To: design team
Subject: palletizing robot, kick-off

Integrators of packaging lines keep asking us for a palletizing robot arm that arrives complete, on its own pedestal and with a vacuum gripper. They order from our catalogue and bolt it down between conveyors. We plan 400 a year.

**Work.** It must carry 180 kg at the tool flange, gripper included, at 3,195 mm from its turning axis, and swing that load at 105°/s. Pallets may stand all round it. The supplied gripper lifts closed cartons of up to 34 kg with tops of at least 450 x 450 mm. It must reach carton tops 0.4 m above the floor at 2 m from the axis, and 2.2 m above the floor at 2.8 m.

**Place.** The feet may take 1.0 x 1.2 m of floor. The whole set must stay under 1,550 kg for the customers' forklifts. Halls run from 0 to 55 °C and are dusty and hosed down, so gears, motors, plugs and electronics need IP65.

**Connections.** It runs from our existing 400 V control cabinet, which also gives 24 V, and from plant air at 6 bar. Customers' own tools fit a 125 mm circle to ISO 9409-1 with twelve M12 threads, an 80 mm centring bore and a 10 mm pin.

**Safety and service.** If a main joint runs away at full speed and load, a mechanical stop must catch it and only a cheap, replaceable piece may suffer. A customer's fitter must be able to change any motor and get the taught positions back.

**Cost.** Works cost should stay below 35,000 euros. We are a machining and assembly shop. Tooling for any one piece may not exceed 25,000 euros, and the assembly bay has two fitters and one crane.

**Design reasoning**

**What the load asks of the joints**

The payload alone puts 180 x 9.81 x 2.845 = 5,000 N m on a shoulder that stands 350 mm ahead of the turning axis. With the arm's own weight I estimate 10,500 N m at full reach. Swinging at 105°/s, the arm, load and motor rotors hold about 6.5 kJ. These two figures settle most of what follows.

A gantry would carry the load easily, but its posts would have to stand outside a circle 6.4 m across, and I have 1.0 x 1.2 m of floor. So it is a jointed arm: A1 turns it, A2 and A3 move a 1,350 mm upper arm and a 1,220 mm forearm, and the flange sits 280 mm ahead of the wrist axis. The upper arm stops 5° above level, which gives 350 + 1,350 cos 5° + 1,220 + 280 = 3,195 mm.

Cartons must stay level. Two chains of rods along the links would do it without a motor, but they put long rods and exposed bearings beside the arm, in the dust, and their wear tilts the carton. A driven wrist joint, A5, has to hold only about 620 N m, so a small motor does it. A6 turns the carton. That makes five axes.

The suction face lies 450 mm below the wrist axis. For the two carton heights, any pedestal between about 600 and 1,280 mm would do. I take 1,205 mm, which keeps the arm above the conveyors and reaches 3.08 m out at a carton top of 2.2 m. The price is at the bottom: no carton top lower than 0.33 m can be reached.

**Holding up the upper arm**

A 6.5 kW motor giving 28 N m through 250:1 yields about 6,000 N m after losses, far short of 10,500. A larger motor and reducer would add cost to every robot, so a counterbalance pulls on the upper arm instead. A coil spring for this force and stroke would have to store some 12 kJ, which is about 60 kg of wire. I choose an oil cylinder with two gas accumulators. Its 63 mm bore less the 32 mm rod leaves 2,313 mm². At 151 bar that pulls 35 kN on a lever of 194 mm, or 6,800 N m. A2 is left with 3,800 N m at most at 20 °C.

The other axes follow the same way:

- **A1:** 210:1, rated 4,800 N m. Its 12,000 N m peak brings the full load up to speed in about 0.6 s.
- **A3:** 220:1, rated 4,900 N m. The payload asks 180 x 9.81 x 1.5 = 2,650 N m, and forearm and wrist about 1,600 more.
- **A5 and A6:** 2.5 kW motors at 130:1 and 103:1, rated 1,100 and 850 N m.

At 107°/s the A2 motor runs at 4,460 of its 4,500 rpm, so that ratio can't go higher. Rated torque is a mean over the cycle. Top speed at full torque is a short-time duty. Two motor sizes for five axes keep purchasing and spares cheap.

The reducers are bought cycloidal units whose own main bearings carry each link from one side, so I need no second bearing or fork. Their moment ratings have to be confirmed with the supplier.

**Iron low down, aluminium far out**

One kilogram at the wrist costs A2 about 25 N m; in the turntable it costs nothing. So base, turntable and upper arm are ductile iron, and forearm and wrist housing are A356. These are large hollow shapes, and at 400 a year permanent dies would break the tooling limit. Sand casting needs only patterns and core boxes. It asks for 2° of draft on most faces, 4 mm of stock on milled faces and even walls. The upper arm's two reducer seats are milled in one clamping, which keeps A2 and A3 parallel. Its A2 end is open for screws and harness, so the flanks there grow from 17 to 45 mm.

The pedestal is 150 mm square tube and laser-cut plate, welded; its mounting pads are faced afterwards. Most small steel pieces are turned or milled from bar.

**Nine leads through a turning joint**

A1 and A6 are hollow. Their motors stand beside the axis and drive through a pinion and centre gear, because a motor on the axis would block the cables. At A1 nine leads hang straight for 600 mm between a clamp on the turntable and a free loop in the pedestal. Even if that run took all the twist, it would see 185° / 0.6 m = 308°/m, and the cables are rated for 360. A short run inside the base would be tidier but would overtwist them. At A6, which turns ±350°, a bought rotary union with slip rings passes air and signals, so nothing twists.

A converter box on the turntable reads all five motor resolvers, so one data cable crosses A1 where five would otherwise have to.

**Stopping a runaway**

A fixed stop on the base would take away some 20° of the circle. A1 therefore has a trailing stop: a dog under the turntable pushes a slider along two rods until it meets the base, so the arm turns ±185°. The slider is an aluminium sleeve between two steel plates. Folding at about 180 kN over 38 mm, it absorbs 6.8 kJ, against 6.5 kJ at A1 and 6.2 at A2, which uses the same sleeve. A stalled A2 drive presses with 17,000 / 0.238 = 71 kN, and the sleeve should bear 135 kN unharmed. Rubber buffers for this energy wouldn't fit the space.

A3 has two 60 x 50 mm polyurethane buffers. Each takes only about 0.18 kJ of the 1.5 kJ in a full-speed hit.

**Gripping the carton**

Two suction bars cover 380 x 410 mm. Their 54 foam cells of 744 mm² hold 54 x 744 x 0.06 = 2,400 N at 0.6 bar of vacuum. A 34 kg carton at full speed and reach sees 10.7 m/s² outward. With a friction of 0.5 that needs 334 + 728 = 1,062 N. At the end of a 0.6 s ramp another 9.8 m/s² acts along the swing, which makes 14.5 in all, and the need rises to 1,320 N, which leaves 1.8 times. Porous board asks for 2, so with cartons the controller must stretch each A1 ramp to 0.9 s: 12.5 m/s² in all then needs 1,184 N, at 0.3 s more a swing. Each cell has a 0.8 mm restrictor, so an uncovered one leaks little. The suction valves stay open without current, and non-return valves hold the vacuum for a time if the air fails.

**Building and servicing it**

Turntable, A1 reducer and base are joined on the bench into a column, which the crane sets on the pedestal by three hoist rings. Upper arm, forearm and a bench-built wrist follow, then the counterbalance and the gripper. Each step is meant for two fitters and the crane. The harness goes in as a tested set, because every opening passes its plugs.

Once the arm is supported, since the brake goes with the motor, and the oil is let down, each motor comes off with four screws and two plugs. At A2 the unloaded arm could fly up, since at full reach it asks only 10,500 - 5,000 = 5,500 N m against the counterbalance's 6,800. So the manual has the arm supported and then the counterbalance's oil let off at its fill valve, before any screw of the motor is loosened. That works in whatever pose the motor has failed. At 0 bar it pulls nothing, and the 5,500 N m rest on the arm's support. Afterwards a probe in the joint's gauge cartridge finds a V-notch on the next link and restores zero. At A2 the new motor then sets the unloaded upper arm upright, and the manual has the oil filled to 100 bar again before any load is lifted: without the counterbalance, A2 would face 10,500 N m with its 6,000.

**Check against the brief**

- 180 kg at 3,195 mm: met on static drive torque at A2 (4,300 of 6,000 N m at 0 °C), A3 (4,250 of 4,900) and A5 (620 of 1,100); the structure is to be load-tested.
- 105°/s: met; the A1 motor runs at 3,675 of its 4,500 rpm.
- All round: met, ±185°.
- Carton heights: met, down to 0.33 m at 2 m out (0.4 asked), and 3.08 m out at 2.2 m (2.8 asked).
- 34 kg cartons, 450 mm tops: to be tried on real board. The 2.0 times at the end of a 0.9 s ramp, which the controller must keep, only just reaches what porous board asks and rests on an assumed friction of 0.5; with less, the swing must slow down too.
- Feet: met, 860 x 1,010 of 1,000 x 1,200 mm.
- Mass: met by estimate, 1,093 kg of arm and 290 of pedestal and gripper make 1,383 of 1,550 kg.
- 0 to 55 °C: to be tested. I expect 199 bar in the cylinder at 55 °C, and it is built for 210. At 0 °C its 151 bar fall to 141, which leaves A2 about 4,300 N m. The motors' torque at 55 °C has to be asked of their maker.
- IP65: to be tested on gear rooms, motors, plugs and converter box. The gripper's valves and vacuum switches are bought in IP65. The hollow castings themselves stay open where the harness passes.
- Tool circle: met, twelve M12 on 125 mm, bore 80, pin 10.
- Cabinet and air: the voltages fit. Whether the cabinet gives A1, A2 and A3 62 A peak each, and 5.8 A at 24 V, must be checked, and what hose and union leave of the 6 bar at the ejectors worked out.
- Runaway stop: A1 and A2 to be proved by a drop test, and only with the drive cut. Even then the weight at A2 adds 18 kN x 38 mm = 0.7 kJ at 0 °C, slightly more than the sleeve's 6.8 leave. A motor that still pushes at its peak adds 43 kN x 38 mm = 1.6 kJ at A1 and 2.7 kJ at A2, more than the sleeve has to spare. That is a miss, and the sleeve must fold over at least 6.2 kJ / (180 - 71 - 18 kN) = 68 mm, where 18 kN is the 4,300 N m left to A2 at 0 °C. Its pocket in the base must widen, with the tower round it, and the A2 abutments move back, or A1 loses its full circle and A2 its reach. The rear abutment then cuts into the wall beside the harness window, whose strength has to be checked. At the sleeve's 225 kN peak the dog's nose has 650 MPa, about the yield point of 42CrMo4 this thick, so it needs a larger section. **A3 missed:** an unbraked full-speed hit destroys the buffer and may crack its cast abutment. It needs crush sleeves too; their folding force, above the push of drive and weight together and below the abutment's strength, has to be worked out, and so has the room for their length. A5 and A6 have software limits only.
- Motor change: provided for, but safe at A2 only with the counterbalance drained, as the manual orders; recovery of positions to be tested.
- Works cost: not costed; the sum against 35,000 euros is still to be made. The shared motors, the counterbalance and the sand castings serve it.
- Tooling: patterns and core boxes have to be quoted against 25,000 euros a piece, the turntable's first.
- 400 a year: not shown. Two fitters of some 1,700 hours each have 8.5 man-hours for a robot, so the steps have to be timed.

Two more risks are mine to watch: the twist life of the A1 leads needs a rig test, and the first castings must be sectioned for shrinkage.

One open point, not yet in the model that follows, holds up release: the stops of A1, A2 and A3.

design.py (build123d, millimetres) builds the pieces and their assembly, and ends with product, the parts list, where each made piece names the folder of its shop programs. Its other words: bodies: what moves as one, the first standing still; joins: how the copies of a body hold; joints: a tree, each at 0 in the pose drawn; stops: copies that meet at the end of a range; loops: pins that close a linkage; couples: gears, screws, belts and cables; followers: pushed along until they touch; cables: drawn only; order: each copy with the way it comes from, and how far; show: about six seconds of the product at work; stands: false if it is held, hung or bolted down; mounted: what a wall, door or bench holds; pushed: stays until it is moved on; yearly: how many are made in a year; spec: the ratings, loads, sizes and flows of such a product; drives: what moves each axis; tools: tool points with their payload; tolerances: datums, sizes and fits that matter, by piece. Part 1 of 5:

FILE: design.py
"""Five-axis palletizing robot, 180 kg at 3,195 mm, on a pedestal and with a vacuum gripper."""

import functools
import math
from collections import namedtuple

from build123d import *


# Axes. The arm points along +y; the motors of A2 to A6 lie on its left, toward -x.
PEDESTAL_H = 1205
SHOULDER = (350, 675)
UPPER_ARM = 1350
FOREARM = 1220
WRIST_OUT, WRIST_DROP = 280, 250
LEAN, DROOP = 2, 13  # upper arm forward of upright, forearm below level
A1_RANGE = (-185, 185)
A2_RANGE = (-140 + 90 - LEAN, -5 + 90 - LEAN)
A3_RANGE = (0 - 90 - DROOP + LEAN, 155 - 90 - DROOP + LEAN)
A5_RANGE = (-135 + DROOP, 80 + DROOP)
A6_RANGE = (-350, 350)

# Shop sizes
DRAFT = 2
STOCK = 4
LEAD_IN = 1
EDGE_BREAK, CAST_BREAK = 0.5, 1  # on cut edges that a hand meets, and round the faced pads of castings
REAM_STOCK = 0.3
SLIP = 0.04  # comes off the spigots of reducers, motors and rod guide
PITCH = {3: 0.5, 4: 0.7, 5: 0.8, 6: 1, 8: 1.25, 10: 1.5, 12: 1.75, 16: 2, 20: 2.5, 24: 3}
CLEAR = {3: 3.4, 4: 4.5, 5: 5.5, 6: 6.6, 8: 9, 10: 11, 12: 13.5, 16: 17.5, 20: 21, 24: 25}
HEAD_ROOM = {6: 11, 8: 14, 10: 17.5, 12: 20, 16: 26}

# Cycloidal reducers, bought to the robot maker's sizes, with z from the face that the case is screwed to toward the output
Ring = namedtuple("Ring", "circle count thread start step", defaults=(0,))
Reducer = namedtuple("Reducer", "d flange pilot body back nose length hub journal race race_w bore sun cranks spur_w case out dowel")
A1_GEAR = Reducer(d=464, flange=95, pilot=396, body=396, back=12, nose=95, length=132, hub=376, journal=330, race=378, race_w=26, bore=104,
                  sun=130, cranks=120, spur_w=16, case=Ring(434, 20, 16, 9), out=Ring(296, 18, 16, 10), dowel=(12, 120, 0))
# The A2 sun has 26 teeth of module 2, which leaves a rim of 5.7 between its roots and its keyway.
A2_GEAR = Reducer(d=395, flange=50, pilot=345, body=328, back=56, nose=66, length=80, hub=290, journal=270, race=314, race_w=28, bore=60,
                  sun=52, cranks=80, spur_w=14, case=Ring(371, 24, 12, 7.5), out=Ring(236, 18, 16, 10), dowel=(12, 90, 0))
A3_GEAR = Reducer(d=325, flange=65, pilot=278, body=262, back=26, nose=86, length=100, hub=230, journal=216, race=250, race_w=24, bore=50,
                  sun=42, cranks=66, spur_w=12, case=Ring(302, 24, 12, 7.5), out=Ring(186, 18, 16, 10), dowel=(12, 64, 0))
A5_GEAR = Reducer(d=221, flange=24, pilot=186, body=182, back=32, nose=33, length=44, hub=164, journal=154, race=174, race_w=13, bore=36,
                  sun=32, cranks=44, spur_w=8, case=Ring(204, 16, 8, 11.25), out=Ring(138, 12, 10, 0), dowel=(6, 67, 15))
A6_GEAR = Reducer(d=232, flange=54, pilot=186, body=186, back=10, nose=54, length=66, hub=140, journal=146, race=172, race_w=13, bore=70,
                  sun=84, cranks=60, spur_w=8, case=Ring(210, 16, 8, 11.25), out=Ring(102, 11, 10, 45, 30), dowel=(6, 62.5, 195))
PILOT_H = 10
DOWEL_SHANK = 1.5  # diameters; each dowel is pressed into the bare link on the bench, and its relieved end slips into the carrier
DOWEL_L, DOWEL_PLAY = {12: 30, 6: 16}, 0.5  # the carrier shuts it in
RING_PINS = 30
O_RING = 3
A5_FACE_RING = 90  # the O-ring between the A5 carrier and the wrist, inside the screws

# Round motor plugs; each size has its own thread and key. A socket lies so far before the end of the motor's body; the power plug sets how far aside both mouths lie.
Plug = namedtuple("Plug", "thread pitch d length before aside", defaults=(0,))
MAIN_PLUG, WRIST_PLUG, RESOLVER_PLUG = Plug(40, 1.5, 46, 72, 68, -10), Plug(23, 1, 27, 50, 62, 14), Plug(17, 1, 22, 45, 20)
SIGNAL_PLUG = Plug(12, 1, 15, 40, 0)  # M12 to IEC 61076-2-101, at the converter box and the rotary union

# Servo motors with the usual flanges (pilot 180 on circle 215, 110 on 145), with z from the flange face toward the resolver
Motor = namedtuple("Motor", "size flange body length pilot bolts collar collar_l shaft shaft_l key tip race race_w stator rotor seal plug")
MAIN_MOTOR = Motor(size=190, flange=15, body=208, length=268, pilot=180, bolts=Ring(215, 4, 12, 45), collar=35, collar_l=24, shaft=28, shaft_l=35,
                   key=(8, 7, 28), tip=8, race=72, race_w=17, stator=164, rotor=104, seal=(52, 6), plug=MAIN_PLUG)
WRIST_MOTOR = Motor(size=130, flange=13, body=205, length=245, pilot=110, bolts=Ring(145, 4, 8, 45), collar=25, collar_l=28, shaft=19, shaft_l=22,
                    key=(6, 6, 16), tip=6, race=52, race_w=15, stator=114, rotor=70, seal=(42, 6), plug=WRIST_PLUG)
MOTOR_PILOT_H = 8
SHAFT_WAY = 72  # the cored hole behind a motor
CORED_PILOT = MAIN_MOTOR.pilot - 2 * STOCK  # at A2 and A3, where it is bored in line with the reducer

# Offset spur stages of A1 and A6, with the cable tube through the centre gear
Stage = namedtuple("Stage", "module pinion wheel angle race upper tube collar seal")
A1_STAGE = Stage(module=2.5, pinion=22, wheel=110, angle=-72, race=(120, 150, 16), upper=(110, 140, 16), tube=(90, 100), collar=112, seal=(120, 10))
A6_STAGE = Stage(module=2, pinion=30, wheel=86, angle=180, race=(75, 95, 10), upper=(75, 95, 10), tube=(60, 65), collar=85, seal=(80, 8))
BACKLASH = 0.12
TUBE_COLLAR_T, TUBE_RING_AT, TUBE_LAND = 4, 10, 16
# The outer ring of a centre gear's upper bearing slides in its seat under a wave spring, which takes up 1 mm either way
SPRING_ROOM, SPRING_T, SPRING_WAVES = 3, 0.8, 6

# Pedestal
FRAME_W, FRAME_L = 700, 850
LEG, LEG_WALL, LEG_R = 150, 6, 12
FOOT, FOOT_T, FOOT_OUT, ANCHOR_PITCH = 280, 20, 15, 220
GUSSET_W, GUSSET_H, GUSSET_T = 72, 130, 10
TOP_T = 10
PAD, PAD_T, PAD_AT = 150, 25, (270, 330)

# Base: z from its mounting face. Eight M24 bolts and two pins hold it.
BASE_W, BASE_L = 700, 830
BASE_RELIEF, BASE_FLANGE, BASE_SEAT = 8, 30, 26
BOLT_OFFSET = 36
BASE_PIN = 20
BASE_WALL = 16
BASE_LOW, BASE_HIGH, BASE_SHOULDER = ((344, 205), (160, 350)), ((338, 84), (135, 236)), 188
BASE_TOP, COLLAR_D = 225, 402
TOWER_W, TOWER_FRONT, TOWER_H, TOWER_SLOPE = 304, -252, 328, 7
STOP_AT, STOP_GAP, STOP_BACK, STOP_FLOOR = (-278, 278), 228, -337, 230
STOP_ROD, STOP_ROD_L, STOP_JOURNAL, STOP_ROD_AT = 10, STOP_GAP + 14, (8, 26), (-28, 32)  # two guide rods, behind the slider's axis and above and below it
DOG_W, DOG_TIP, DOG_H, DOG_T, DOG_REACH, DOG_PLAY = 40, 32, 48, 20, 288, 5
SCALLOP_W, SCALLOP_H, SCALLOP_DEPTH = 32, 50, 20
PANEL_W, PANEL_H, PANEL_T = 276, 290, 6
GASKET_T, GASKET_GAP, LIMITER_D = 2.5, 1.6, 12  # closed-cell foam, squeezed down to the washers that sit in its holes

# Turntable: in the frame of the base
RING_Z, DECK_Z, CEILING_Z, A1_MOTOR_Z = 350, 466, 446, 476
A2_FACE, A2_MOTOR_X, A2_WALL = 140, 37, 29
BOWL_D = 328
CHEEK = [(350, 899), (466, 874), (553, 792), (586, 675), (558, 555), (484, 466), (370, 404), (230, 358), (0, 320), (-280, 380), (-420, 600), (-280, 850), (60, 912)]
CHEEK_APEX, CHEEK_BULGE, CHEEK_RIGHT = (90, 560), 170, 132
TURNTABLE_WALL = 18
TAIL, TAIL_D, TAIL_END, TAIL_RIGHT = (-442, 612), 148, 254, 200
BOX_TILT, BOX_X, BOX_PAD = 25, 80, 84

# Links: x from joint to joint, z along the axes. Rows are x, y0, y1, z0, z1 and the crowns of the left and right faces.
UPPER_ROWS = [(0, -200, 200, 228, 380, 14, 12), (130, -194, 190, 228, 386, 15, 12), (300, -172, 160, 228, 396, 18, 14), (600, -144, 128, 240, 412, 20, 16),
              (900, -134, 120, 246, 414, 20, 16), (1150, -148, 138, 248, 396, 14, 14), (UPPER_ARM, -162, 162, 246, 362, 10, 10)]
UPPER_PARTING, UPPER_EDGES, UPPER_WALL = 296, (16, 56), 17
UPPER_HAUNCH = {0: (28, 8), 130: (24, 8), 300: (4, 2)}  # by row: what the flanks and the right wall gain inward toward the open A2 end
UPPER_PLATES = (255, 275)  # where the screw heads bear at A2 and A3
CRANK = (20, 204)  # the pin of the balancer's rod eye
FORK_IN, FORK_PAD, FORK_GAP, FORK_OUT = 274, 277, 56, 372
FORK_R, FORK_SWEEP, FORK_FOOT = 58, 35, 130  # from their round nose the cheeks sweep into the rear flank at this angle, down to their foot
FORK_END, FORK_END_R, MOUTH_R = 82, 20, 18  # the end of the gap with its fillets, and the fillet from the hub to the flanks
A2_LUG_ANGLE, ARM_EAR = -135, (180, 184)
FORE_ROWS = [(0, -186, 186, 30, 132, 18, 3), (200, -134, 190, 35, 136, 20, 3), (420, -80, 166, 50, 158, 20, 4), (700, -62, 132, 68, 190, 16, 5),
             (1000, -86, 114, 70, 205, 14, 5), (1120, -112, 118, 54, 202, 10, 5), (FOREARM, -121, 121, 40, 195, 5, 5)]
FORE_PARTING, FORE_EDGES, FORE_WALL = 100, (20, 22), 14
RIDGE = [(90, [(50, 40, 0), (62, 8, 6), (158, 34, 0)]), (420, [(32, 50, 0), (42, 18, 6), (130, 46, 0)]), (740, [(24, 72, 0), (28, 57, 6), (70, 70, 0)])]
RIDGE_CORE = (7, 16)  # the core follows the forearm's ridge at this offset in y and z, which keeps the wall even
A3_FACE, A3_MOTOR_Z, A3_WALL, A5_FACE = 140, 0, 34, 30

# The stops of A1 and A2 take an overrun in an aluminium sleeve. It bears 135 kN unharmed, twice what a stalled drive gives; then it folds at 180 kN, with a peak of 225,
# over 38 mm, which makes 6.8 kJ. With rated load at full speed and reach, and with their rotors, A1 brings 6.5 kJ and A2 6.2. A folded sleeve is replaced
SLEEVE_D, SLEEVE_BORE, SLEEVE_L = 60, 49, 56
SLEEVE_SPIGOT, SLEEVE_SPIGOT_L, SLEEVE_CAP_T = SLEEVE_BORE + 0.08, 7, 5

# End stops of A2 and A3: a lug of the upper arm meets a sleeve or a buffer on a cast abutment.
# The stop's radius about the joint, the lug's width, the levels of the stop and of the abutment's top along the axis, the stop's length and the abutment's heel;
Stop = namedtuple("Stop", "radius lug level top length heel")
BUFFER_D, BUFFER_H, BUFFER_STUD, OVERRUN = 60, 50, (12, 18), 4
A2_STOP, A3_STOP = Stop(238, 56, 170, 202, SLEEVE_L + 2 * SLEEVE_CAP_T, (130, 90)), Stop(200, 100, 178, 210, BUFFER_H, (76, 72))

# Wrist: from the A5 axis, with the directions of the base
A5_MOTOR_X, WRIST_HUB_D = -47, 216
A6_FACE, A6_MOTOR_Z, BARREL_D = -160, -65, 262
LEAD_LUG = (160, 230, -112)
# Tool flange: circle 125, outside 160, centring bore 80 and pin 10 to ISO 9409-1, with twelve M12 in place of its six M10
FLANGE_D, FLANGE_BORE, FLANGE_PIN = 160, 80, 10
TOOL_RING = Ring(125, 12, 12, 0)

# Mastering: a probe presses the sprung pin of a gauge cartridge on a milled land of the next link, and finds the bottom of its V-notch.
A1_NOTCH_AT, A1_ZERO = (126, -276), -115
A2_GAUGE_AT, A3_GAUGE_AT, A5_GAUGE_AT, A6_GAUGE_ANGLE = (243, -19), (168, -172), (-140, 12), 50
GAUGE_REACH, LONG_GAUGE_REACH, GAUGE_GAP, GAUGE_NOSE, NOTCH_DEPTH = 30, 62, 2, 10, 1.2


# ---------------------------------------------------------------- sketches and bodies

UP, DOWN, RIGHT, LEFT, AHEAD, BEHIND = (0, 0, 1), (0, 0, -1), (1, 0, 0), (-1, 0, 0), (0, 1, 0), (0, -1, 0)
SIDE = Plane.YZ
ON_FLOOR = (Align.CENTER, Align.CENTER, Align.MIN)
CORNERS = [(1, 1), (-1, 1), (-1, -1), (1, -1)]


def polar(radius, angle, centre=(0, 0)):
    return centre[0] + radius * math.cos(math.radians(angle)), centre[1] + radius * math.sin(math.radians(angle))


def facing(origin, out, x_dir=None):
    """The plane of a face; its z points out of the metal."""
    return Plane(origin, x_dir=x_dir or (AHEAD if abs(Vector(out).X) > 0.99 else RIGHT if abs(Vector(out).X) < 1e-6 else None), z_dir=out)


def grid(w, h):
    return [(i * w / 2, j * h / 2) for i, j in CORNERS]


def spots(ring):
    return [polar(ring.circle / 2, ring.start + k * (ring.step or 360 / ring.count)) for k in range(ring.count)]


def oblong(x0, x1, y0, y1, r=0):
    return [(x0, y0, r), (x1, y0, r), (x1, y1, r), (x0, y1, r)]


def centred(w, h, r=0):
    return oblong(-w / 2, w / 2, -h / 2, h / 2, r)


def outline(corners, inset=0):
    """A face from corners (x, y) or (x, y, radius), drawn in by inset."""
    points = [Vector(c[0], c[1]) for c in corners]
    hand = math.copysign(1, sum(a.cross(b).Z for a, b in zip(points, points[1:] + points[:1])))
    runs = []
    for k, corner in enumerate(corners):
        a, b = (points[k] - points[k - 1]).normalized(), (points[(k + 1) % len(points)] - points[k]).normalized()
        tip = points[k] + Vector(-a.Y - b.Y, a.X + b.X) * (hand * inset / (1 + a.dot(b)))
        if len(corner) > 2 and corner[2]:
            r, half = max(corner[2] - inset * hand * math.copysign(1, a.cross(b).Z), 0.5), math.acos(a.dot(b)) / 2
            runs.append([tip - a * r * math.tan(half), tip + (b - a).normalized() * r * (1 / math.cos(half) - 1), tip + b * r * math.tan(half)])
        else:
            runs.append([tip])
    edges = []
    for run, following in zip(runs, runs[1:] + runs[:1]):
        if len(run) > 1:
            edges.append(Edge.make_three_point_arc(*run))
        if (following[0] - run[-1]).length > 1e-6:
            edges.append(Edge.make_line(run[-1], following[0]))
    face = Face(Wire(edges))
    return face if face.normal_at().Z > 0 else -face


def half_section(steps):
    """The sketch of a round piece from (diameter, z) or (diameter, z, radius)."""
    return Plane.XZ * outline([(s[0] / 2, *s[1:]) for s in steps])


def ring_section(bore, d, z0, z1, chamfer=0):
    if not chamfer:
        return half_section([(bore, z0), (d, z0), (d, z1), (bore, z1)])
    return half_section([(bore, z0), (d - 2 * chamfer, z0), (d, z0 + chamfer), (d, z1 - chamfer), (d - 2 * chamfer, z1), (bore, z1)])


def round_body(steps, at=(0, 0), on=Plane.XY):
    """A solid of revolution; steps run from one end of its axis to the other."""
    return on * (Pos(*at) * Solid.revolve(half_section([(0, steps[0][1]), *steps, (0, steps[-1][1])]), 360, Axis.Z))


def taper(length, angle=DRAFT):
    return abs(length) * math.tan(math.radians(angle))


def boss(d, z0, z1, mid, at=(0, 0), on=Plane.XY, edge=3):
    """A round cast body, d across at the parting mid, with draft both ways."""
    widest = [(d, mid)] if z0 < mid < z1 else []
    return round_body([(d - 2 * taper(z0 - mid), z0, edge * (z0 != mid)), *widest, (d - 2 * taper(z1 - mid), z1, edge * (z1 != mid))], at, on)


def cast_rim(d, face, way, stock=STOCK):
    """The cast chamfer round a face that is to be milled, from the flank to the top of the stock; facing leaves a broken edge."""
    return [(d, face - way * CAST_BREAK), (d - 2 * (CAST_BREAK + stock), face + way * stock)]


def faced_boss(d, root, face, at=(0, 0), on=Plane.XY):
    """A round cast body, d across at its root, with stock on its face."""
    return round_body([(d, root), *cast_rim(d - 2 * taper(face - root), face, math.copysign(1, face - root))], at, on)


def block(corners, z0, z1, mid, on=Plane.XY, edge=0, draft=DRAFT):
    """A cast body with the given outline at the parting mid, draft both ways and rounded ends."""
    levels = [z0, mid, z1] if z0 < mid < z1 else [z0, z1]
    solid = Solid.make_loft([Pos(0, 0, z) * outline(corners, taper(z - mid, draft)).outer_wire() for z in levels], ruled=True)
    if edge:
        solid = solid.fillet(edge, [e for e in solid.edges() for z in (z0, z1) if z != mid and abs(e.center().Z - z) < 1e-3])
    return on * solid


def prism(corners, z0, z1, on=Plane.XY, edge=0):
    solid = Solid.extrude(Pos(0, 0, z0) * outline(corners), (0, 0, z1 - z0))
    if edge:
        solid = solid.fillet(edge, [e for e in solid.edges() if abs(e.center().Z - (z0 + z1) / 2) > 1e-3])
    return on * solid


def even(rows, count=19):
    """Rows at even steps on curves that pass through the given ones, level at both ends."""
    rates = [[(v - u) / (b[0] - a[0]) for u, v in zip(a, b)] for a, b in zip(rows, rows[1:])]
    level = [1] + [0] * (len(rows[0]) - 1)
    slopes = [level, *([2 * p * q / (p + q) if p * q > 0 else 0 for p, q in zip(a, b)] for a, b in zip(rates, rates[1:])), level]
    out = []
    for i in range(count):
        x = rows[0][0] + (rows[-1][0] - rows[0][0]) * i / (count - 1)
        k = max(j for j in range(len(rows) - 1) if rows[j][0] <= x)
        h = rows[k + 1][0] - rows[k][0]
        t = (x - rows[k][0]) / h
        out.append([(1 + 2 * t) * (1 - t) ** 2 * a + t * (1 - t) ** 2 * h * p + t * t * (3 - 2 * t) * b + t * t * (t - 1) * h * q
                    for a, b, p, q in zip(rows[k], rows[k + 1], slopes[k], slopes[k + 1])])
    return out


def link_half(row, way, parting, edges, wall):
    """Half of a link's section: crowned left face, rounded edge, drafted flank, rounded edge, crowned right face."""
    x, y0, y1, z0, z1, crown0, crown1 = row
    half, curves = (y1 - y0) / 2 - wall, []
    for z, crown, reach, out in ((z0 + wall, crown0, edges[0] - wall / 2, -1), (z1 - wall, crown1, edges[1] - wall / 2, 1)):
        at = lambda y, height: Vector(x, (y0 + y1) / 2 + way * y, height)
        top, shoulder, corner, widest = at(0, z + out * crown), at(half / 2, z + out * crown), at(half - taper(z - parting, 2 * DRAFT), z), at(half, parting)
        start, end = corner + (shoulder - corner).normalized() * min(reach, 0.4 * half), corner + (widest - corner).normalized() * reach
        curves += [Edge.make_bezier(top, shoulder, start), Edge.make_bezier(start, corner, end), Edge.make_line(end, widest)]
    return curves


def link_body(rows, parting, edges, wall=0):
    """A link lofted through its rows and closed by a round head about each axis; with wall, the room inside it."""
    sections = [Wire(link_half(r, 1, parting, edges, wall) + link_half(r, -1, parting, edges, wall)) for r in even(rows)]
    skin = [f for f in Solid.make_loft(sections).faces() if f.bounding_box().size.X > 1]
    for row, way in ((rows[0], 1), (rows[-1], -1)):
        skin += [Face.revolve(e, 180, Axis((row[0], 0, 0), UP)) for e in link_half(row, way, parting, edges, wall)]
    return Solid(Shell(skin)).fix()


# ---------------------------------------------------------------- machined features

# A round machined floor: plane on the floor, diameter, height of the cut, diameter that is already open, height of a pilot's mouth.
Seat = namedtuple("Seat", "name plane d rise open mouth", defaults=(0, 0))
# A faced pad, w by h.
Flat = namedtuple("Flat", "name plane w h rise")
# A V-notch along the x of its plane.
Notch = namedtuple("Notch", "name plane length")
# Like holes from one face. kind: drill, tap or ream; over: metal or air to pass before the face; mouth: depth of the countersink of a hole that stays open.
Holes = namedtuple("Holes", "name plane spots d depth kind pitch over mouth", defaults=("drill", 0, 0, 0))


def tap_drill(holes):
    """Diameter and depth of the hole under a thread."""
    pitch = holes.pitch or PITCH[holes.d]
    return round(holes.d - pitch + 0.01, 1), holes.depth + math.ceil(2 * pitch)


def countersink(holes):
    """Diameter of a 90 degree countersink where the drill starts."""
    return holes.d + 2 * (holes.mouth + holes.over)


def cutters(f):
    """What a machined feature takes away."""
    if isinstance(f, Seat):
        mouth = [(f.d, f.mouth - LEAD_IN), (f.d + 2 * LEAD_IN, f.mouth), (f.d + 2 * LEAD_IN, f.mouth + 0.5)] if f.mouth else [(f.d, f.rise)]
        return [round_body([(f.d, 0), *mouth], on=f.plane)]
    if isinstance(f, Flat):
        return [prism(centred(f.w, f.h), 0, f.rise, f.plane)]
    if isinstance(f, Notch):
        vee = [(0, -NOTCH_DEPTH), (2 * NOTCH_DEPTH, NOTCH_DEPTH), (-2 * NOTCH_DEPTH, NOTCH_DEPTH)]
        run_out = Pos(-f.length / 2, 0, -NOTCH_DEPTH) * Solid.make_cone(0, 2 * NOTCH_DEPTH, 2 * NOTCH_DEPTH)
        return [f.plane * prism(vee, -f.length / 2, f.length / 2, SIDE), f.plane * run_out]
    steps = [(f.d, -f.depth), (f.d, -f.mouth), (countersink(f), f.over)] if f.mouth else [(f.d, -f.depth), (f.d, f.over)]
    if f.kind == "tap":
        core, deep = tap_drill(f)
        steps = [(core, -deep), (core, -f.depth), *steps]
    elif f.kind == "ream":
        steps = [(f.d - REAM_STOCK, -f.depth - 1), (f.d - REAM_STOCK, -f.depth), *steps]
    return [round_body(steps, at, f.plane) for at in f.spots]


def sink(*features):
    """Cuts seats and holes into the part being built."""
    if features:
        add([cutter for f in features for cutter in cutters(f)], mode=Mode.SUBTRACT)


def places(holes, lift=0):
    """Where the screws, pins or plugs of these holes stand."""
    return [holes.plane.location * Pos(x, y, lift) for x, y in holes.spots]


def threads(*features):
    return [{"male": False, "d": f.d, "pitch": f.pitch or PITCH[f.d], "from": list(a.position), "to": list(b.position)}
            for f in features for a, b in zip(places(f), places(f, -f.depth))]


def stud(d, length, pitch=0):
    return [{"male": True, "d": d, "pitch": pitch or PITCH[d], "from": [0, 0, 0], "to": [0, 0, -length]}]


def flipped(plane, lift=0):
    """The face that lies against this one."""
    return Plane(plane.origin + plane.z_dir * lift, x_dir=plane.x_dir, z_dir=-plane.z_dir)


def case_seat(axis, gear, plane, face_d):
    """Face, pilot and screw ring for a reducer's case."""
    return [Seat(f"{axis} reducer face", plane, face_d, STOCK + 1, gear.pilot - 4 * STOCK),
            Seat(f"{axis} reducer pilot", plane.offset(-PILOT_H - 4), gear.pilot, PILOT_H + 4, gear.pilot - 4 * STOCK, PILOT_H + 4),
            Holes(f"{axis} case screws", plane, spots(gear.case), gear.case.thread, 2 * gear.case.thread + 4, "tap")]


def motor_seat(axis, motor, plane, face_d, wall=0):
    """Face, pilot and blind screw holes for a motor. Without face_d it stands on a square pad; with wall the pilot is bored right through."""
    depth, cored = (wall + 1, motor.pilot - 4 * STOCK) if wall else (MOTOR_PILOT_H + 1, SHAFT_WAY - 8)
    face = Seat(f"{axis} motor face", plane, face_d, STOCK + 1, cored) if face_d else Flat(f"{axis} motor face", plane, motor.size + 8, motor.size + 8, STOCK + 1)
    return [face, Seat(f"{axis} motor pilot", plane.offset(-depth), motor.pilot, depth, cored, depth),
            Holes(f"{axis} motor screws", plane, spots(motor.bolts), motor.bolts.thread, motor.bolts.thread + 6, "tap")]


def upper_seat(axis, stage, plane, depth):
    """Seat for the upper bearing of a centre gear and its wave spring; plane lies between the two."""
    return Seat(f"{axis} upper bearing seat", plane.offset(-SPRING_ROOM), stage.upper[1], depth + SPRING_ROOM, stage.tube[1], depth + SPRING_ROOM)


def gauge(axis, plane, lug):
    """The thread for a gauge cartridge, and the reamed hole that locates its nose."""
    return [Holes(f"{axis} gauge", plane, [(0, 0)], 12, 12, "tap", 1), Holes(f"{axis} gauge nose", plane, [(0, 0)], GAUGE_NOSE, lug + 1, "ream")]


def zero_mark(axis, at, out, centre=(0, 0)):
    """A milled land, and its V-notch, which points at the joint."""
    plane = facing(at, out, (at[0] - centre[0], at[1] - centre[1], 0))
    return [Flat(f"{axis} zero land", plane, 36, 36, STOCK), Notch(f"{axis} zero notch", plane, 44)]


def abutment(stop, way, mid):
    """The outline of a stop's abutment at the parting mid; x runs along the lug as it stands at the end of the range."""
    r, y = stop.radius, stop.lug / 2 + OVERRUN + stop.length - taper(stop.level - mid)
    return [(r - 38, way * y, 9), (r + 42, way * y, 9), (r + 14, way * (y + 48), 30), (r - stop.heel[0], way * (y + stop.heel[1]), 9)]


def buffer_seat(stop, frame, way):
    """The thread for a buffer's stud, square to the drafted face of its abutment."""
    face = facing((stop.radius, way * (stop.lug / 2 + OVERRUN + stop.length), stop.level), (0, -way, taper(1)))
    return Holes("buffer stud", Plane(frame * face.location), [(0, 0)], BUFFER_STUD[0], BUFFER_STUD[1] + 4, "tap")


def abutment_back(stop, frame, way, mid):
    """The drafted back of an abutment, a third of the way to its heel."""
    a, b = (Vector(x, y, stop.level) for x, y, _ in abutment(stop, way, mid)[2:])
    out = (b - a).cross(Vector(0, 0, way)).normalized()
    return Plane(frame * facing(a + (b - a) / 3 - out * taper(stop.level - mid), out + Vector(0, 0, taper(1))).location)


def output_seat(axis, gear, plane, lip, lip_d):
    """Lip, pilot and dowel hole for a reducer's output; plane lies on the floor of the pilot."""
    d, radius, angle = gear.dowel
    return [Seat(f"{axis} output lip", plane.offset(lip), lip_d, STOCK + 1, gear.hub - 4 * STOCK),
            Seat(f"{axis} output pilot", plane, gear.hub, lip, 0, lip),
            Holes(f"{axis} dowel", plane, [polar(radius, -angle)], d, DOWEL_SHANK * d - d / 15, "ream")]  # the dowel's chamfer seats on the end of the reamed length


def output_recess(gear, plane):
    """The cast recess from which an output pilot is milled."""
    return round_body([(gear.hub - 3 * STOCK, STOCK - 1), (gear.hub - 2 * STOCK, 30)], on=plane)


# ---------------------------------------------------------------- base

def octagon(quarter, r):
    (x0, y0), (x1, y1) = quarter
    return [(x0, -y0, r), (x0, y0, r), (x1, y1, r), (-x1, y1, r), (-x0, y0, r), (-x0, -y0, r), (-x1, -y1, r), (x1, -y1, r)]


A1_OUT = facing((0, 0, RING_Z - A1_GEAR.length), UP)
BASE_BOLTS = [(i * (PAD_AT[0] + k * BOLT_OFFSET), j * (PAD_AT[1] - k * BOLT_OFFSET)) for i, j in CORNERS for k in (1, -1)]
PANEL_Z = 180
TOWER_BACK = -BASE_L / 2 + 4
PANEL = facing((0, TOWER_BACK + taper(PANEL_Z - BASE_RELIEF, TOWER_SLOPE), PANEL_Z), (0, *polar(1, 180 - TOWER_SLOPE)))
PANEL_WINDOW = oblong(-108, 108, -118, 42, 20)
PANEL_SCREWS = Holes("panel screws", PANEL, [(x, y) for x in (-124, 124) for y in (-132, 0, 118)] + [(0, -132), (0, 136)], 6, 14, "tap")
TOWER_TOP = facing((0, -320, TOWER_H), UP)
LID_SCREWS = Holes("stop cover screws", TOWER_TOP, [(x, y - 17) for x, y in grid(250, 30)], 6, 12, "tap")
A1_OUT_SCREWS = Holes("A1 output screws", facing((0, 0, 183), DOWN), spots(A1_GEAR.out), CLEAR[16], 40)
BASE_BOLT_HOLES = Holes("holding-down bolts", facing((0, 0, BASE_SEAT), UP), BASE_BOLTS, CLEAR[24], BASE_SEAT)
BASE_PINS = Holes("locating pins", facing((0, 0, BASE_FLANGE), UP), [(k * PAD_AT[0], k * PAD_AT[1]) for k in (1, -1)], BASE_PIN, BASE_FLANGE + 1, "ream", mouth=EDGE_BREAK)
STOP_ROD_SPOTS = [(STOP_ROD_AT[0], k * STOP_ROD_AT[1]) for k in (1, -1)]
STOP_PLUGS = Holes("stop rod screws", facing((STOP_ROD_L - STOP_GAP / 2 + 12, *STOP_AT), RIGHT), STOP_ROD_SPOTS, 12, 15, "tap", over=5)
STOP_WALL = STOP_PLUGS.plane.origin.X - STOP_GAP / 2
STOP_BORES = [Holes("stop rods", facing((k * (STOP_GAP / 2 + STOP_WALL), *STOP_AT), (k, 0, 0)), STOP_ROD_SPOTS, d + 0.3, STOP_WALL + 2, over=5) for k, d in ((1, STOP_ROD), (-1, STOP_JOURNAL[0]))]
A1_LAND_Z = TOWER_H + 14
A1_MARK = zero_mark("A1", (*A1_NOTCH_AT, A1_LAND_Z), UP)
# The robot is slung from one hook by three M16 swivel hoist rings: here, on the tail of the turntable and on its front abutment. It hangs with A1 at 0,
# the upper arm 15 degrees forward and the forearm folded right in. With the hook 2,000 or more over the mounting face, every leg runs clear; the front one bears 7.4 kN
BASE_LIFT = Holes("hoist ring", facing((-322, -250, BASE_FLANGE), UP), [(0, 0)], 16, BASE_FLANGE - BASE_RELIEF, "tap", mouth=EDGE_BREAK)
BASE_WAY_D, BASE_WAY_Z = A1_STAGE.tube[0] + 4, 170  # the cored hole under the A1 tube, at its wide end
BASE_CLAMP = Holes("harness clamp", facing((-12, -105, BASE_SHOULDER - 1), DOWN), [(0, 0)], 12, 19, "tap")
BASE_EARTH = Holes("earth screw", A1_OUT_SCREWS.plane, [polar(161, 80)], 8, 14, "tap")
BASE_FEATURES = [*output_seat("A1", A1_GEAR, A1_OUT, BASE_TOP - A1_OUT.origin.Z, COLLAR_D + 10),
                 Seat("A1 screw face", A1_OUT_SCREWS.plane, 350, STOCK + 1, 250),
                 *[Seat("bolt spot face", facing((x, y, BASE_SEAT), UP), 50, BASE_FLANGE - BASE_SEAT + 1) for x, y in BASE_BOLTS],
                 A1_OUT_SCREWS, BASE_BOLT_HOLES, BASE_PINS, PANEL_SCREWS, LID_SCREWS, *STOP_BORES, STOP_PLUGS, *A1_MARK, BASE_EARTH, BASE_LIFT, BASE_CLAMP]


@functools.cache
def base_skin():
    with BuildPart() as skin:
        low, high = (Pos(0, 0, z) * outline(octagon(q, 24)) for q, z in ((BASE_LOW, BASE_FLANGE - 4), (BASE_HIGH, BASE_SHOULDER)))
        crown = Pos(0, 0, BASE_SHOULDER + 20) * outline(octagon(((226, 66), (108, 208)), 24))
        loft([low, high, crown], ruled=True)
        tower = [oblong(-TOWER_W / 2 + taper(z), TOWER_W / 2 - taper(z), TOWER_BACK + taper(z - BASE_RELIEF, TOWER_SLOPE), TOWER_FRONT - taper(z), 8) for z in (12, TOWER_H)]
        loft([Pos(0, 0, z) * outline(c) for c, z in zip(tower, (12, TOWER_H))], ruled=True)
        add(block(oblong(-TOWER_W / 2 - 9, TOWER_W / 2 + 9, -346, -308, 14), 12, TOWER_H - 6, 12))  # rib down each side of the tower
        add(block(octagon(((BASE_W / 2, 312), (248, BASE_L / 2)), 40), BASE_RELIEF, BASE_FLANGE, BASE_RELIEF, edge=3))
        add([Pos(i * PAD_AT[0], j * PAD_AT[1]) * Rot(0, 0, -45 * i * j) * block(centred(148, 72, 24), -STOCK, BASE_RELIEF, BASE_RELIEF) for i, j in CORNERS])
        add(faced_boss(COLLAR_D, BASE_SHOULDER, BASE_TOP))
        add(faced_boss(24, TOWER_H - 2, A1_LAND_Z, A1_NOTCH_AT))
        add(output_recess(A1_GEAR, A1_OUT), mode=Mode.SUBTRACT)
    return skin.part


@functools.cache
def base_cores():
    """The room under the base with its cable ways, and the pocket of the trailing stop with the way of its dog"""
    with BuildPart() as room:
        low, high = (outline(octagon(q, 44), BASE_WALL + 3) for q in (BASE_LOW, BASE_HIGH))
        loft([Pos(0, 0, -50) * outline(octagon(BASE_LOW, 44), BASE_WALL + 7), Pos(0, 0, BASE_FLANGE - 4) * low, Pos(0, 0, BASE_SHOULDER - 14) * high,
              Pos(0, 0, BASE_SHOULDER - 1) * outline(octagon(((215, 70), (100, 200)), 25))], ruled=True)
        add(round_body([(340, A1_OUT_SCREWS.plane.origin.Z - STOCK), (350, 200)]) - round_body([(262, 170), (250, 200)]), mode=Mode.SUBTRACT)
        add(boss(BASE_WAY_D, BASE_WAY_Z, 280, BASE_WAY_Z))
        add(prism(PANEL_WINDOW, -104, 1, PANEL))
        add(prism(oblong(-104, 104, 0, 126, 20), -26, 1, PANEL))
        add(prism(oblong(-106, 106, 48, 136, 20), 180, 330, Plane.XZ))
    with BuildPart() as pocket:
        add(round_body([(2 * (DOG_REACH + DOG_PLAY), z) for z in (STOP_FLOOR, RING_Z - A1_GEAR.flange + DOG_H + DOG_PLAY)]))
        add(prism(oblong(-STOP_GAP / 2 - 24, STOP_GAP / 2 + 24, STOP_BACK, TOWER_FRONT + 8), STOP_FLOOR, TOWER_H), mode=Mode.INTERSECT)
        add(prism(oblong(-STOP_GAP / 2, STOP_GAP / 2, STOP_BACK, TOWER_FRONT + 8, 6), STOP_FLOOR, TOWER_H + 1))
    return [room.part, pocket.part]


def make_base():
    with BuildPart() as base:
        add(base_skin())
        add(base_cores(), mode=Mode.SUBTRACT)
        split(bisect_by=Plane.XY, keep=Keep.TOP)
        sink(*BASE_FEATURES)
    return base.part


# ---------------------------------------------------------------- turntable

def stage_centre(stage, centre=(0, 0)):
    return polar(stage.module * (stage.pinion + stage.wheel) / 2, stage.angle, centre)


A1_CASE = facing((0, 0, RING_Z), DOWN)
A1_MOTOR = facing((*stage_centre(A1_STAGE), A1_MOTOR_Z), UP)
A2_CASE = facing((A2_FACE, *SHOULDER), RIGHT)
A2_MOTOR = facing((A2_MOTOR_X, *SHOULDER), LEFT, DOWN)
A2_STOPS = [(Pos(0, *SHOULDER) * SIDE.location * Rot(0, 0, 90 - LEAN + A2_LUG_ANGLE - end), way) for end, way in zip(A2_RANGE, (1, -1))]
A2_STOP_FOOT = 80
A2_BUFFERS = [buffer_seat(A2_STOP, *stop) for stop in A2_STOPS]
TAIL_FACE = facing((TAIL_END, *TAIL), RIGHT)
TAIL_PIN_D, TAIL_BORE_L, TAIL_CORE_END = 70, 58, 100
TAIL_THREAD = Holes("tail pin screw", TAIL_FACE.offset(-TAIL_BORE_L), [(0, 0)], 20, TAIL_CORE_END - TAIL_BORE_L, "tap")
BOX_SEAT = facing((BOX_X, *polar(BOX_PAD, BOX_TILT - 90, TAIL)), (0, *polar(1, BOX_TILT - 90)))
BOX_SCREWS = Holes("converter box screws", BOX_SEAT, grid(130, 30), 6, 14, "tap")
SEAL_BOSS_Z = A1_MOTOR_Z - 1
A1_SEAL = Seat("A1 tube seal", facing((0, 0, SEAL_BOSS_Z - A1_STAGE.seal[1]), UP), A1_STAGE.seal[0], A1_STAGE.seal[1] + 8, 100)
A1_UPPER = facing((0, 0, CEILING_Z + 13), DOWN)
A2_OIL = Holes("A2 oil plugs", facing((A2_MOTOR_X + 4, *SHOULDER), LEFT), [(0, 145), (0, -145)], 16, A2_WALL, "tap", 1.5)
A1_OIL = Holes("A1 filler and vent plugs", facing((0, 0, DECK_Z), UP), [(-75, -45), (110, -38)], 16, DECK_Z - CEILING_Z + 1, "tap", 1.5)
A2_GAUGE_X, A2_EAR_AT = 143, (SHOULDER[0] - A2_GAUGE_AT[1], SHOULDER[1] + A2_GAUGE_AT[0])
A2_GAUGE = gauge("A2", facing((A2_GAUGE_X, *A2_EAR_AT), LEFT), LONG_GAUGE_REACH - 8)
A1_GAUGE_AT = (Rot(0, 0, -A1_ZERO) * Pos(*A1_NOTCH_AT, A1_LAND_Z + GAUGE_GAP + GAUGE_REACH)).position
A1_GAUGE = gauge("A1", facing(A1_GAUGE_AT, UP), GAUGE_REACH - 8)
SIDE_BOSSES = [(-98, -268, 634), (-190, -150, 378)]  # for the brackets of an outside dress pack
CHEEK_PAD = facing((-174, 30, 576), LEFT)
SIDE_THREADS = [*(Holes("accessory thread", facing(p, LEFT), [(0, 0)], 12, 18, "tap", mouth=EDGE_BREAK) for p in SIDE_BOSSES),
                Holes("accessory thread", CHEEK_PAD, [(-15, 0), (15, 0)], 8, 12, "tap", mouth=EDGE_BREAK)]
TAIL_LIFT = Holes("hoist ring", facing((90, TAIL[0] + 10, TAIL[1] + TAIL_D / 2 + 4), UP), [(0, 0)], 16, 32, "tap", mouth=EDGE_BREAK)
FRONT_LIFT = Holes("hoist ring", abutment_back(A2_STOP, *A2_STOPS[0], A2_STOP_FOOT), [(0, 0)], 16, 28, "tap", mouth=EDGE_BREAK)
HARNESS_WINDOW = oblong(-44, 62, 472, 580, 35)
# The harness is held on the right wall, inside the sweep of the counterbalance: the leads of the converter box in two combs, and the arm's bundle ahead of its head
WALL_CLAMP = Holes("harness holder", facing((TAIL_RIGHT, 84, 458), RIGHT, (0, 1, -1)), [(0, 0)], 8, 11, "tap")
COMB_AT, COMB_PITCH, COMB_H = [(-195, 470), (-95, 490)], 10, 18
COMB_SCREWS = [Holes("comb screws", facing((TAIL_RIGHT, *at), RIGHT), [(0, 38), (0, -38)], 6, 14, "tap") for at in COMB_AT]
BRACKET_X = 85  # the bracket that holds the harness over A1 stands beside the boss of the tube's seal
BRACKET_STUDS = Holes("bracket studs", facing((BRACKET_X, 0, DECK_Z), UP), [(42, k * 12) for k in (1, -1)], 6, 10, "tap")
TURNTABLE_FEATURES = [*case_seat("A1", A1_GEAR, A1_CASE, A1_GEAR.d + 10), *motor_seat("A1", MAIN_MOTOR, A1_MOTOR, 0), A1_SEAL,
                      upper_seat("A1", A1_STAGE, A1_UPPER, A1_UPPER.origin.Z - CEILING_Z),
                      *case_seat("A2", A2_GEAR, A2_CASE, A2_GEAR.d + 9), *motor_seat("A2", MAIN_MOTOR, A2_MOTOR, 268, A2_WALL),
                      Seat("tail face", TAIL_FACE, 150, STOCK + 1), Seat("tail pin bore", TAIL_THREAD.plane, TAIL_PIN_D, TAIL_BORE_L, 0, TAIL_BORE_L), TAIL_THREAD,
                      *A2_BUFFERS, BOX_SCREWS, A2_OIL, A1_OIL, *A2_GAUGE, *A1_GAUGE, *SIDE_THREADS, TAIL_LIFT, FRONT_LIFT, BRACKET_STUDS, WALL_CLAMP, *COMB_SCREWS]


def cheek_body(wall=0):
    """The swelling left face of the shoulder: its side outline, shrinking toward the apex."""
    def level(x, size):
        size *= 1 - wall / 330
        points = [(x, *(a + (p - a) * size for p, a in zip(point, CHEEK_APEX))) for point in CHEEK[-3:] + CHEEK[:-3]]
        return Wire([Edge.make_spline(points, periodic=True)])

    depth = CHEEK_BULGE - wall
    swell = Edge.make_bezier((0, 1), (0.22, 0.99), (0.3, 0.86), (0.93, 0.56), (1, 0.06))
    left = Solid.make_loft([level(-depth * p.X, p.Y) for p in (swell @ (k / 14) for k in range(15))])
    right = Solid.make_loft([level(0, 1), level(CHEEK_RIGHT - wall, 0.982)], ruled=True)
    right = right.fillet(8, [right.edges().sort_by(Axis.X)[-1]])
    return Solid(Shell([f for f in left.faces() + right.faces() if abs(f.center().X) > 1e-3])).fix()


def rim(part, cutter):
    """The edges along which a cutter has met the outside of a part."""
    cut = [f for f in part.faces() if all(cutter.shell().distance_to(e @ 0.4) < 0.01 for e in f.edges())]
    edges = [e for f in cut for e in f.edges()]
    return [e for e in edges if sum(e.is_same(o) for o in edges) == 1 and any(e.is_same(o) for f in part.faces() if f not in cut for o in f.edges())]

@functools.cache
def turntable_skin():
    with BuildPart() as tail:
        add(block([(104, 385, 20), (104, 736, 20), (-110, 662, 500), (TAIL[0], TAIL[1] + 66, 12), (TAIL[0] - 28, TAIL[1] - 58, 12), (-165, 385, 20)], -150, TAIL_RIGHT, 0, SIDE, 7))
        left_face = prism([(-105, 160), (-140, -40, 150), (-90, -262, 900), (8, -530), (-300, -530), (-300, 160)], 300, 800)
        add(left_face, mode=Mode.SUBTRACT)
        fillet(rim(tail.part, left_face), 8)
        window = block([(-40, 618, 14), (-440, 594, 34), (-140, 466, 22)], -175, -20, -175, SIDE)
        add(window, mode=Mode.SUBTRACT)
        fillet(rim(tail.part, window), 6)
    with BuildPart() as tube:
        add([boss(TAIL_D, -90, 0, 0, TAIL, SIDE), faced_boss(TAIL_D, 0, TAIL_END, TAIL, SIDE)])
        split(bisect_by=Plane((-30, *TAIL), z_dir=(1, 0.32, 0)), keep=Keep.TOP)
        fillet(tube.faces().sort_by(Axis.X)[0].edges(), 4)
    with BuildPart() as skin:
        add(cheek_body())
        back = block([(-215, 270), (660, 270), (660, 1085), (-44, 706, 520)], -200, 200, 0, SIDE)
        add(back, mode=Mode.INTERSECT)
        split(bisect_by=Plane.XY.offset(RING_Z + 12), keep=Keep.TOP)
        add([tail.part, tube.part])
        add(round_body([*cast_rim(A1_GEAR.d, RING_Z, -1)[::-1], (A1_GEAR.d, RING_Z + 62, 70), (250, DECK_Z + 40)]))
        add(faced_boss(A2_GEAR.d + 5, 100, A2_FACE, SHOULDER, SIDE))
        add([frame * block(abutment(A2_STOP, way, A2_STOP_FOOT), A2_STOP_FOOT - 10, A2_STOP.top, A2_STOP_FOOT, edge=3) for frame, way in A2_STOPS])
        with Locations((0, *A2_EAR_AT)):
            add(prism([(-32, -36), (32, -36), (27, -16, 6), (-27, -16, 6)], 96, A2_GAUGE_X + 4, SIDE))
            add(block([(-39, -38, 7), (39, -38, 7), (20, 22, 20), (-20, 22, 20)], A2_GAUGE_X, A2_GAUGE_X + LONG_GAUGE_REACH - 8, A2_GAUGE_X, SIDE, 3))
        add(Pos(A1_GAUGE_AT) * prism([(-100, -84), (20, -18, 16), (20, 18, 16), (-100, 30)], 8 - GAUGE_REACH, 0, edge=2))
        add([Pos(0, y, z) * block(centred(46, 46, 16), x, x + 40, x + 40, SIDE, 3) for x, y, z in SIDE_BOSSES])
        add(block(centred(60, 28, 12), -18, 0, -18, CHEEK_PAD, 2))
        add(prism(oblong(-100, 60, -34, 24, 12), -20, 0, TAIL_LIFT.plane, 3))
        pad = [tuple(BOX_SEAT.from_local_coords((0, y, z)))[1:] for y, z in ((-48, 9), (48, 9), (48, -44), (-48, -44))]
        add(block(pad, -3, BOX_X + 85, 0, SIDE))
        bowl = round_body([(BOWL_D + 8, -215), (BOWL_D, A2_MOTOR_X + 4, 6), (262, A2_MOTOR_X + 4), (258, A2_MOTOR_X - STOCK)], SHOULDER, SIDE)
        add(bowl, mode=Mode.SUBTRACT)
        fillet(rim(skin.part, bowl), 5)
        add(round_body([(TAIL_PIN_D - 3 * STOCK, STOCK - 1, 4), (TAIL_PIN_D - 2 * STOCK, TAIL_BORE_L + STOCK + 1)], on=TAIL_THREAD.plane), mode=Mode.SUBTRACT)
    return skin.part


@functools.cache
def turntable_cores():
    """The two gear rooms, the motor bay, the hollow cheek and the bore of the tail."""
    with BuildPart() as hollow:
        add(prism([(-20, DECK_Z + 2, 10), (176, DECK_Z + 2, 30), (250, 392, 14), (345, 424, 14), (436, 470, 12), (414, 498, 12), (320, 486, 14), (196, 542, 120), (146, 675, 160), (185, 812, 14), (-20, 650, 10)],
                  -200, 200, SIDE))
        add(cheek_body(TURNTABLE_WALL), mode=Mode.INTERSECT)
        add(round_body([(A2_GEAR.d, 100), (A2_GEAR.d + 20, A2_FACE)], SHOULDER, SIDE), mode=Mode.SUBTRACT)
    with BuildPart() as motor_pad:
        add(prism(centred(MAIN_MOTOR.size + 4, MAIN_MOTOR.size + 4, 14), -30, STOCK, A1_MOTOR))
        chamfer(motor_pad.faces().sort_by(Axis.Z)[-1].edges(), STOCK + CAST_BREAK)
    with BuildPart() as bay:
        low, high = sorted((tuple(BOX_SEAT.from_local_coords((0, y, 0)))[1:] for y in (-60, 60)), key=lambda p: p[1])
        add(prism([(-104, -40, 60), (-62, -255, 200), (-14, -390, 40), (-14, -480), (178, -480), (178, 58, 40), (-60, 58, 60)], 380, 790))
        add(prism([(110, DECK_Z), (110, 780), (-400, 780), (-400, 690), (high[0], 640, 60), high, low, (low[0], 390), (-264, 390), (-264, DECK_Z, 6)], -200, 200, SIDE), mode=Mode.INTERSECT)
        add(motor_pad.part, mode=Mode.SUBTRACT)
        add([round_body([(160, 600), (160, 776)]), hollow.part])
        add(round_body([(156, DECK_Z - 5), (150, SEAL_BOSS_Z)]), mode=Mode.SUBTRACT)
    mouth1, mouth2 = A1_GEAR.pilot - 2 * STOCK, A2_GEAR.pilot - 2 * STOCK
    return [bay.part,
            round_body([(mouth1, RING_Z - 20), (mouth1, RING_Z + 66, 20), (310, CEILING_Z, 20), (A1_STAGE.tube[1] + 8, CEILING_Z), (A1_STAGE.tube[1] + 8, 500)]),
            round_body([(SHAFT_WAY, RING_Z + 38, 6), (SHAFT_WAY, 500)], stage_centre(A1_STAGE)),
            round_body([(CORED_PILOT, 0), (CORED_PILOT, A2_MOTOR_X + A2_WALL), (mouth2, A2_MOTOR_X + A2_WALL, 8), (mouth2, A2_FACE + 20)], SHOULDER, SIDE),
            boss(94, -110, TAIL_END - TAIL_CORE_END, -110, TAIL, SIDE, 8),
            prism(HARNESS_WINDOW, 150, 215, SIDE),  # way of the arm harness
            round_body([(64, 120), (64, 235)], on=facing((-68, *SHOULDER), (0, *polar(1, 220))))]  # way of the A2 leads


def make_turntable():
    with BuildPart() as turntable:
        add(turntable_skin())
        for room in turntable_cores():
            add(room, mode=Mode.SUBTRACT)
        sink(*TURNTABLE_FEATURES)
    return turntable.part


# ---------------------------------------------------------------- upper arm

A2_OUT = facing((0, 0, A2_FACE + A2_GEAR.length), DOWN)
A3_OUT = facing((UPPER_ARM, 0, A3_FACE + A3_GEAR.length), DOWN)
A2_OUT_SCREWS = Holes("A2 output screws", facing((0, 0, UPPER_PLATES[0]), UP), spots(A2_GEAR.out), CLEAR[16], 40)
A3_OUT_SCREWS = Holes("A3 output screws", facing((UPPER_ARM, 0, UPPER_PLATES[1]), UP), spots(A3_GEAR.out), CLEAR[16], 35)
FORK_FACE = facing((*CRANK, FORK_OUT), UP)
BALANCER_X, ROD_PIN_D, ROD_PIN_HEAD, ROD_PIN_IN = 302, 30, 50, 21
FORK_SEAT = facing((*CRANK, FORK_PAD), UP)
FORK_CHEEK = FORK_OUT - FORK_IN - FORK_GAP
FORK_BORE = Seat("rod pin head", FORK_FACE.offset(-FORK_CHEEK - 2), ROD_PIN_HEAD, FORK_CHEEK + 2, 0, FORK_CHEEK + 2)
FORK_SPOT = Seat("fork pad", FORK_SEAT, ROD_PIN_HEAD - 2, STOCK)
ROD_PIN_BORE = Holes("rod pin", FORK_SEAT, [(0, 0)], ROD_PIN_D, ROD_PIN_IN, "ream")
ROD_PIN_SCREW = Holes("rod pin screw", FORK_SEAT.offset(-ROD_PIN_IN - 1), [(0, 0)], 12, 23, "tap")
ARM_CLAMPS = [Holes("harness holder", facing((x, 0, z - 2), UP), [(0, 0)], 8, 12, "tap") for x, z in zip((50, UPPER_ARM - 50), UPPER_PLATES)]
CORE_HOLE = (905, -36)  # in the left face
A3_GAUGE_Z = 84
A2_MARK = zero_mark("A2", (*A2_GAUGE_AT, A2_GAUGE_X + LONG_GAUGE_REACH + GAUGE_GAP), DOWN)
A3_MARK = zero_mark("A3", (UPPER_ARM - round(math.hypot(*A3_GAUGE_AT), 1), 0, A3_GAUGE_Z + LONG_GAUGE_REACH + GAUGE_GAP), DOWN)
UPPER_GATE = UPPER_ARM + 172
ARM_LIFT = Holes("hoist ring", facing((UPPER_GATE, 0, UPPER_PARTING), RIGHT), [(0, 0)], 16, 30, "tap", mouth=EDGE_BREAK)
ARM_EARTH = Holes("earth screw", A2_OUT_SCREWS.plane, [polar(A2_GEAR.out.circle / 2, -40)], 8, 14, "tap")
LIP = 7
UPPER_FEATURES = [*output_seat("A2", A2_GEAR, A2_OUT, LIP, 340), *output_seat("A3", A3_GEAR, A3_OUT, LIP, 320),
                  Seat("A2 screw face", A2_OUT_SCREWS.plane, 270, STOCK + 1, 196), Seat("A3 screw face", A3_OUT_SCREWS.plane, 220, STOCK + 1, 146),
                  Seat("rod pin face", FORK_FACE, 76, STOCK + 1, 0, STOCK - 1), FORK_BORE, FORK_SPOT, ROD_PIN_BORE, ROD_PIN_SCREW,
                  A2_OUT_SCREWS, A3_OUT_SCREWS, *ARM_CLAMPS, *A2_MARK, *A3_MARK, ARM_EARTH, ARM_LIFT]


@functools.cache
def upper_arm_skin():
    with BuildPart() as skin:
        add(link_body(UPPER_ROWS, UPPER_PARTING, UPPER_EDGES))
        for gear, plane, d in ((A2_GEAR, A2_OUT, 330), (A3_GEAR, A3_OUT, 304)):
            add(faced_boss(d, 275, plane.origin.Z - LIP, (plane.origin.X, 0)))
            add(output_recess(gear, plane), mode=Mode.SUBTRACT)
        nose = (CRANK[0] - FORK_R, CRANK[1] + taper(FORK_R, 45 + FORK_SWEEP / 2), FORK_R)
        cheeks = [(nose[0], FORK_FOOT, 20), (nose[0] + taper(nose[1] - FORK_FOOT, 90 - FORK_SWEEP), FORK_FOOT, 20), nose]
        add(block(cheeks, 232, FORK_OUT + STOCK, UPPER_PARTING, edge=10))
        r, half = A2_STOP.radius, A2_STOP.lug / 2
        with Locations(Rot(0, 0, A2_LUG_ANGLE)):
            add(block([(150, -104, 8), (r + 38, -half - 10, 24), (r + 38, half + 10, 24), (150, 104, 8), (184, 0, 60)], 210, 262, 262, edge=3))
            add(block(oblong(r - 32, r + 30, -half - 2, half + 2, 10), A2_STOP.level - 26, 228, 228, edge=4))
        x, half = UPPER_ARM - A3_STOP.radius, A3_STOP.lug / 2
        add(block(oblong(x - 32, x + 26, -half - 3.5, half + 3.5, 14), A3_STOP.level - 26, 280, 280, edge=4))
        add(block(oblong(x - 54, x + 42, -76, 76, 30), 220, 280, 280, edge=8, draft=12))
        for (land, _), d, root in ((A2_MARK, 34, 228), (A3_MARK, 42, 250)):
            add(faced_boss(d, root, land.plane.origin.Z, tuple(land.plane.origin)[:2]))
        add(Pos(*ARM_EAR) * block([(-50, -40), (50, -40), (20, 20, 20), (-20, 20, 20)], 238, UPPER_PARTING + 8, UPPER_PARTING, edge=4))
        add(block(oblong(UPPER_ARM + 140, UPPER_GATE, -36, 36, 6), UPPER_PARTING - 22, UPPER_PARTING + 22, UPPER_PARTING, draft=1.2))  # pad of the gate
    return skin.part


def haunched(x, y0, y1, z0, z1, *crowns):
    """A row of the upper arm, drawn in by its haunches."""
    flank, right = UPPER_HAUNCH.get(x, (0, 0))
    return x, y0 + flank, y1 - flank, z0, z1 - right, *crowns


@functools.cache
def upper_arm_cores():
    """The room in the arm, open to the right at both joints for screws and harness."""
    floor = UPPER_PLATES[0] - 2
    with BuildPart() as mouth:
        add(block([(-250, -270, 30), (-40, -270, 30), (-20, -166, 40), (168, -150, 150), (168, 90, 110), (60, 168, 30), (-36, 158, 40), (-70, 290, 30), (-250, 290, 30)],
                  floor, 470, UPPER_PARTING, edge=MOUTH_R))
        add(block([(-90, 90, 30), (FORK_END, 90, 30), (FORK_END, 200, 30), (160, 200, 30), (160, 290, 30), (-90, 290, 30)], FORK_IN, FORK_IN + FORK_GAP, UPPER_PARTING, edge=FORK_END_R))
        add(boss(2 * FORK_R + 16, FORK_OUT + STOCK - 1, 460, FORK_OUT + STOCK - 1, CRANK))
    with BuildPart() as room:
        add(link_body([haunched(*row) for row in UPPER_ROWS], UPPER_PARTING, UPPER_EDGES, UPPER_WALL))
        add(round_body([(460, 200), (410, floor)]), mode=Mode.SUBTRACT)
        add(round_body([(400, 200), (350, UPPER_PLATES[1] - 2)], (UPPER_ARM, 0)), mode=Mode.SUBTRACT)
        add(mouth.part)
        add(boss(FORK_SPOT.d - 6, FORK_IN - 2, FORK_PAD + STOCK - 1, FORK_IN - 2, CRANK, edge=1), mode=Mode.SUBTRACT)
        add(boss(256, 340, 460, 340, (UPPER_ARM, 0)))
        add(boss(52, 200, 290, 290, CORE_HOLE))
        for screws, gear in ((A2_OUT_SCREWS, A2_GEAR), (A3_OUT_SCREWS, A3_GEAR)):
            flank = [(gear.out.circle + 31, -10), *cast_rim(gear.out.circle + 31, 0, 1, STOCK - 1)]
            land = half_section(flank + [(2 * gear.out.circle - d, z) for d, z in flank[::-1]])
            revolve(screws.plane * land, Axis(screws.plane.origin, UP), mode=Mode.SUBTRACT)
    return [room.part]


def make_upper_arm():
    with BuildPart() as arm:
        add(upper_arm_skin())
        add(upper_arm_cores(), mode=Mode.SUBTRACT)
        sink(*UPPER_FEATURES)
    return arm.part


# ---------------------------------------------------------------- forearm

A3_CASE = facing((0, 0, A3_FACE), UP)
A3_MOTOR = facing((0, 0, A3_MOTOR_Z), DOWN)
A5_CASE = facing((FOREARM, 0, A5_FACE), DOWN)
A3_STOPS = [(Rot(0, 0, DROOP - LEAN - 90 + end), way) for end, way in zip(A3_RANGE, (-1, 1))]
A3_BUFFERS = [buffer_seat(A3_STOP, *stop) for stop in A3_STOPS]
A3_GAUGE = gauge("A3", facing((*A3_GAUGE_AT, A3_GAUGE_Z), DOWN), LONG_GAUGE_REACH - 8)
A5_GAUGE_X, A5_POST = -23, (FOREARM + A5_GAUGE_AT[0], A5_GAUGE_AT[1])
A5_MARK = zero_mark("A5", (*A5_POST, A5_GAUGE_X + GAUGE_REACH + GAUGE_GAP), DOWN, (FOREARM, 0))
A5_ROOM = Seat("A5 reducer room", A5_CASE.offset(-A5_GEAR.back - 2), A5_GEAR.body + 2, A5_GEAR.back - PILOT_H - 2, A5_GEAR.pilot - 4 * STOCK)
A3_OIL = Holes("A3 oil plugs", A3_MOTOR, [(0, 110), (0, -110)], 16, A3_WALL + 4, "tap", 1.5)
A5_OIL = Holes("A5 oil plugs", facing((FOREARM, 0, 94), UP), [(0, 48), (0, -48)], 16, 20, "tap", 1.5)
TOP_LUG = Holes("accessory thread", facing((-128, 200, FORE_PARTING - 10), AHEAD), [(0, 0)], 16, 26, "tap", over=1, mouth=CAST_BREAK)
HARNESS_IN, HARNESS_OUT, A3_LEADS = (540, 36, 146), (1030, 10, 178), (235, -30)
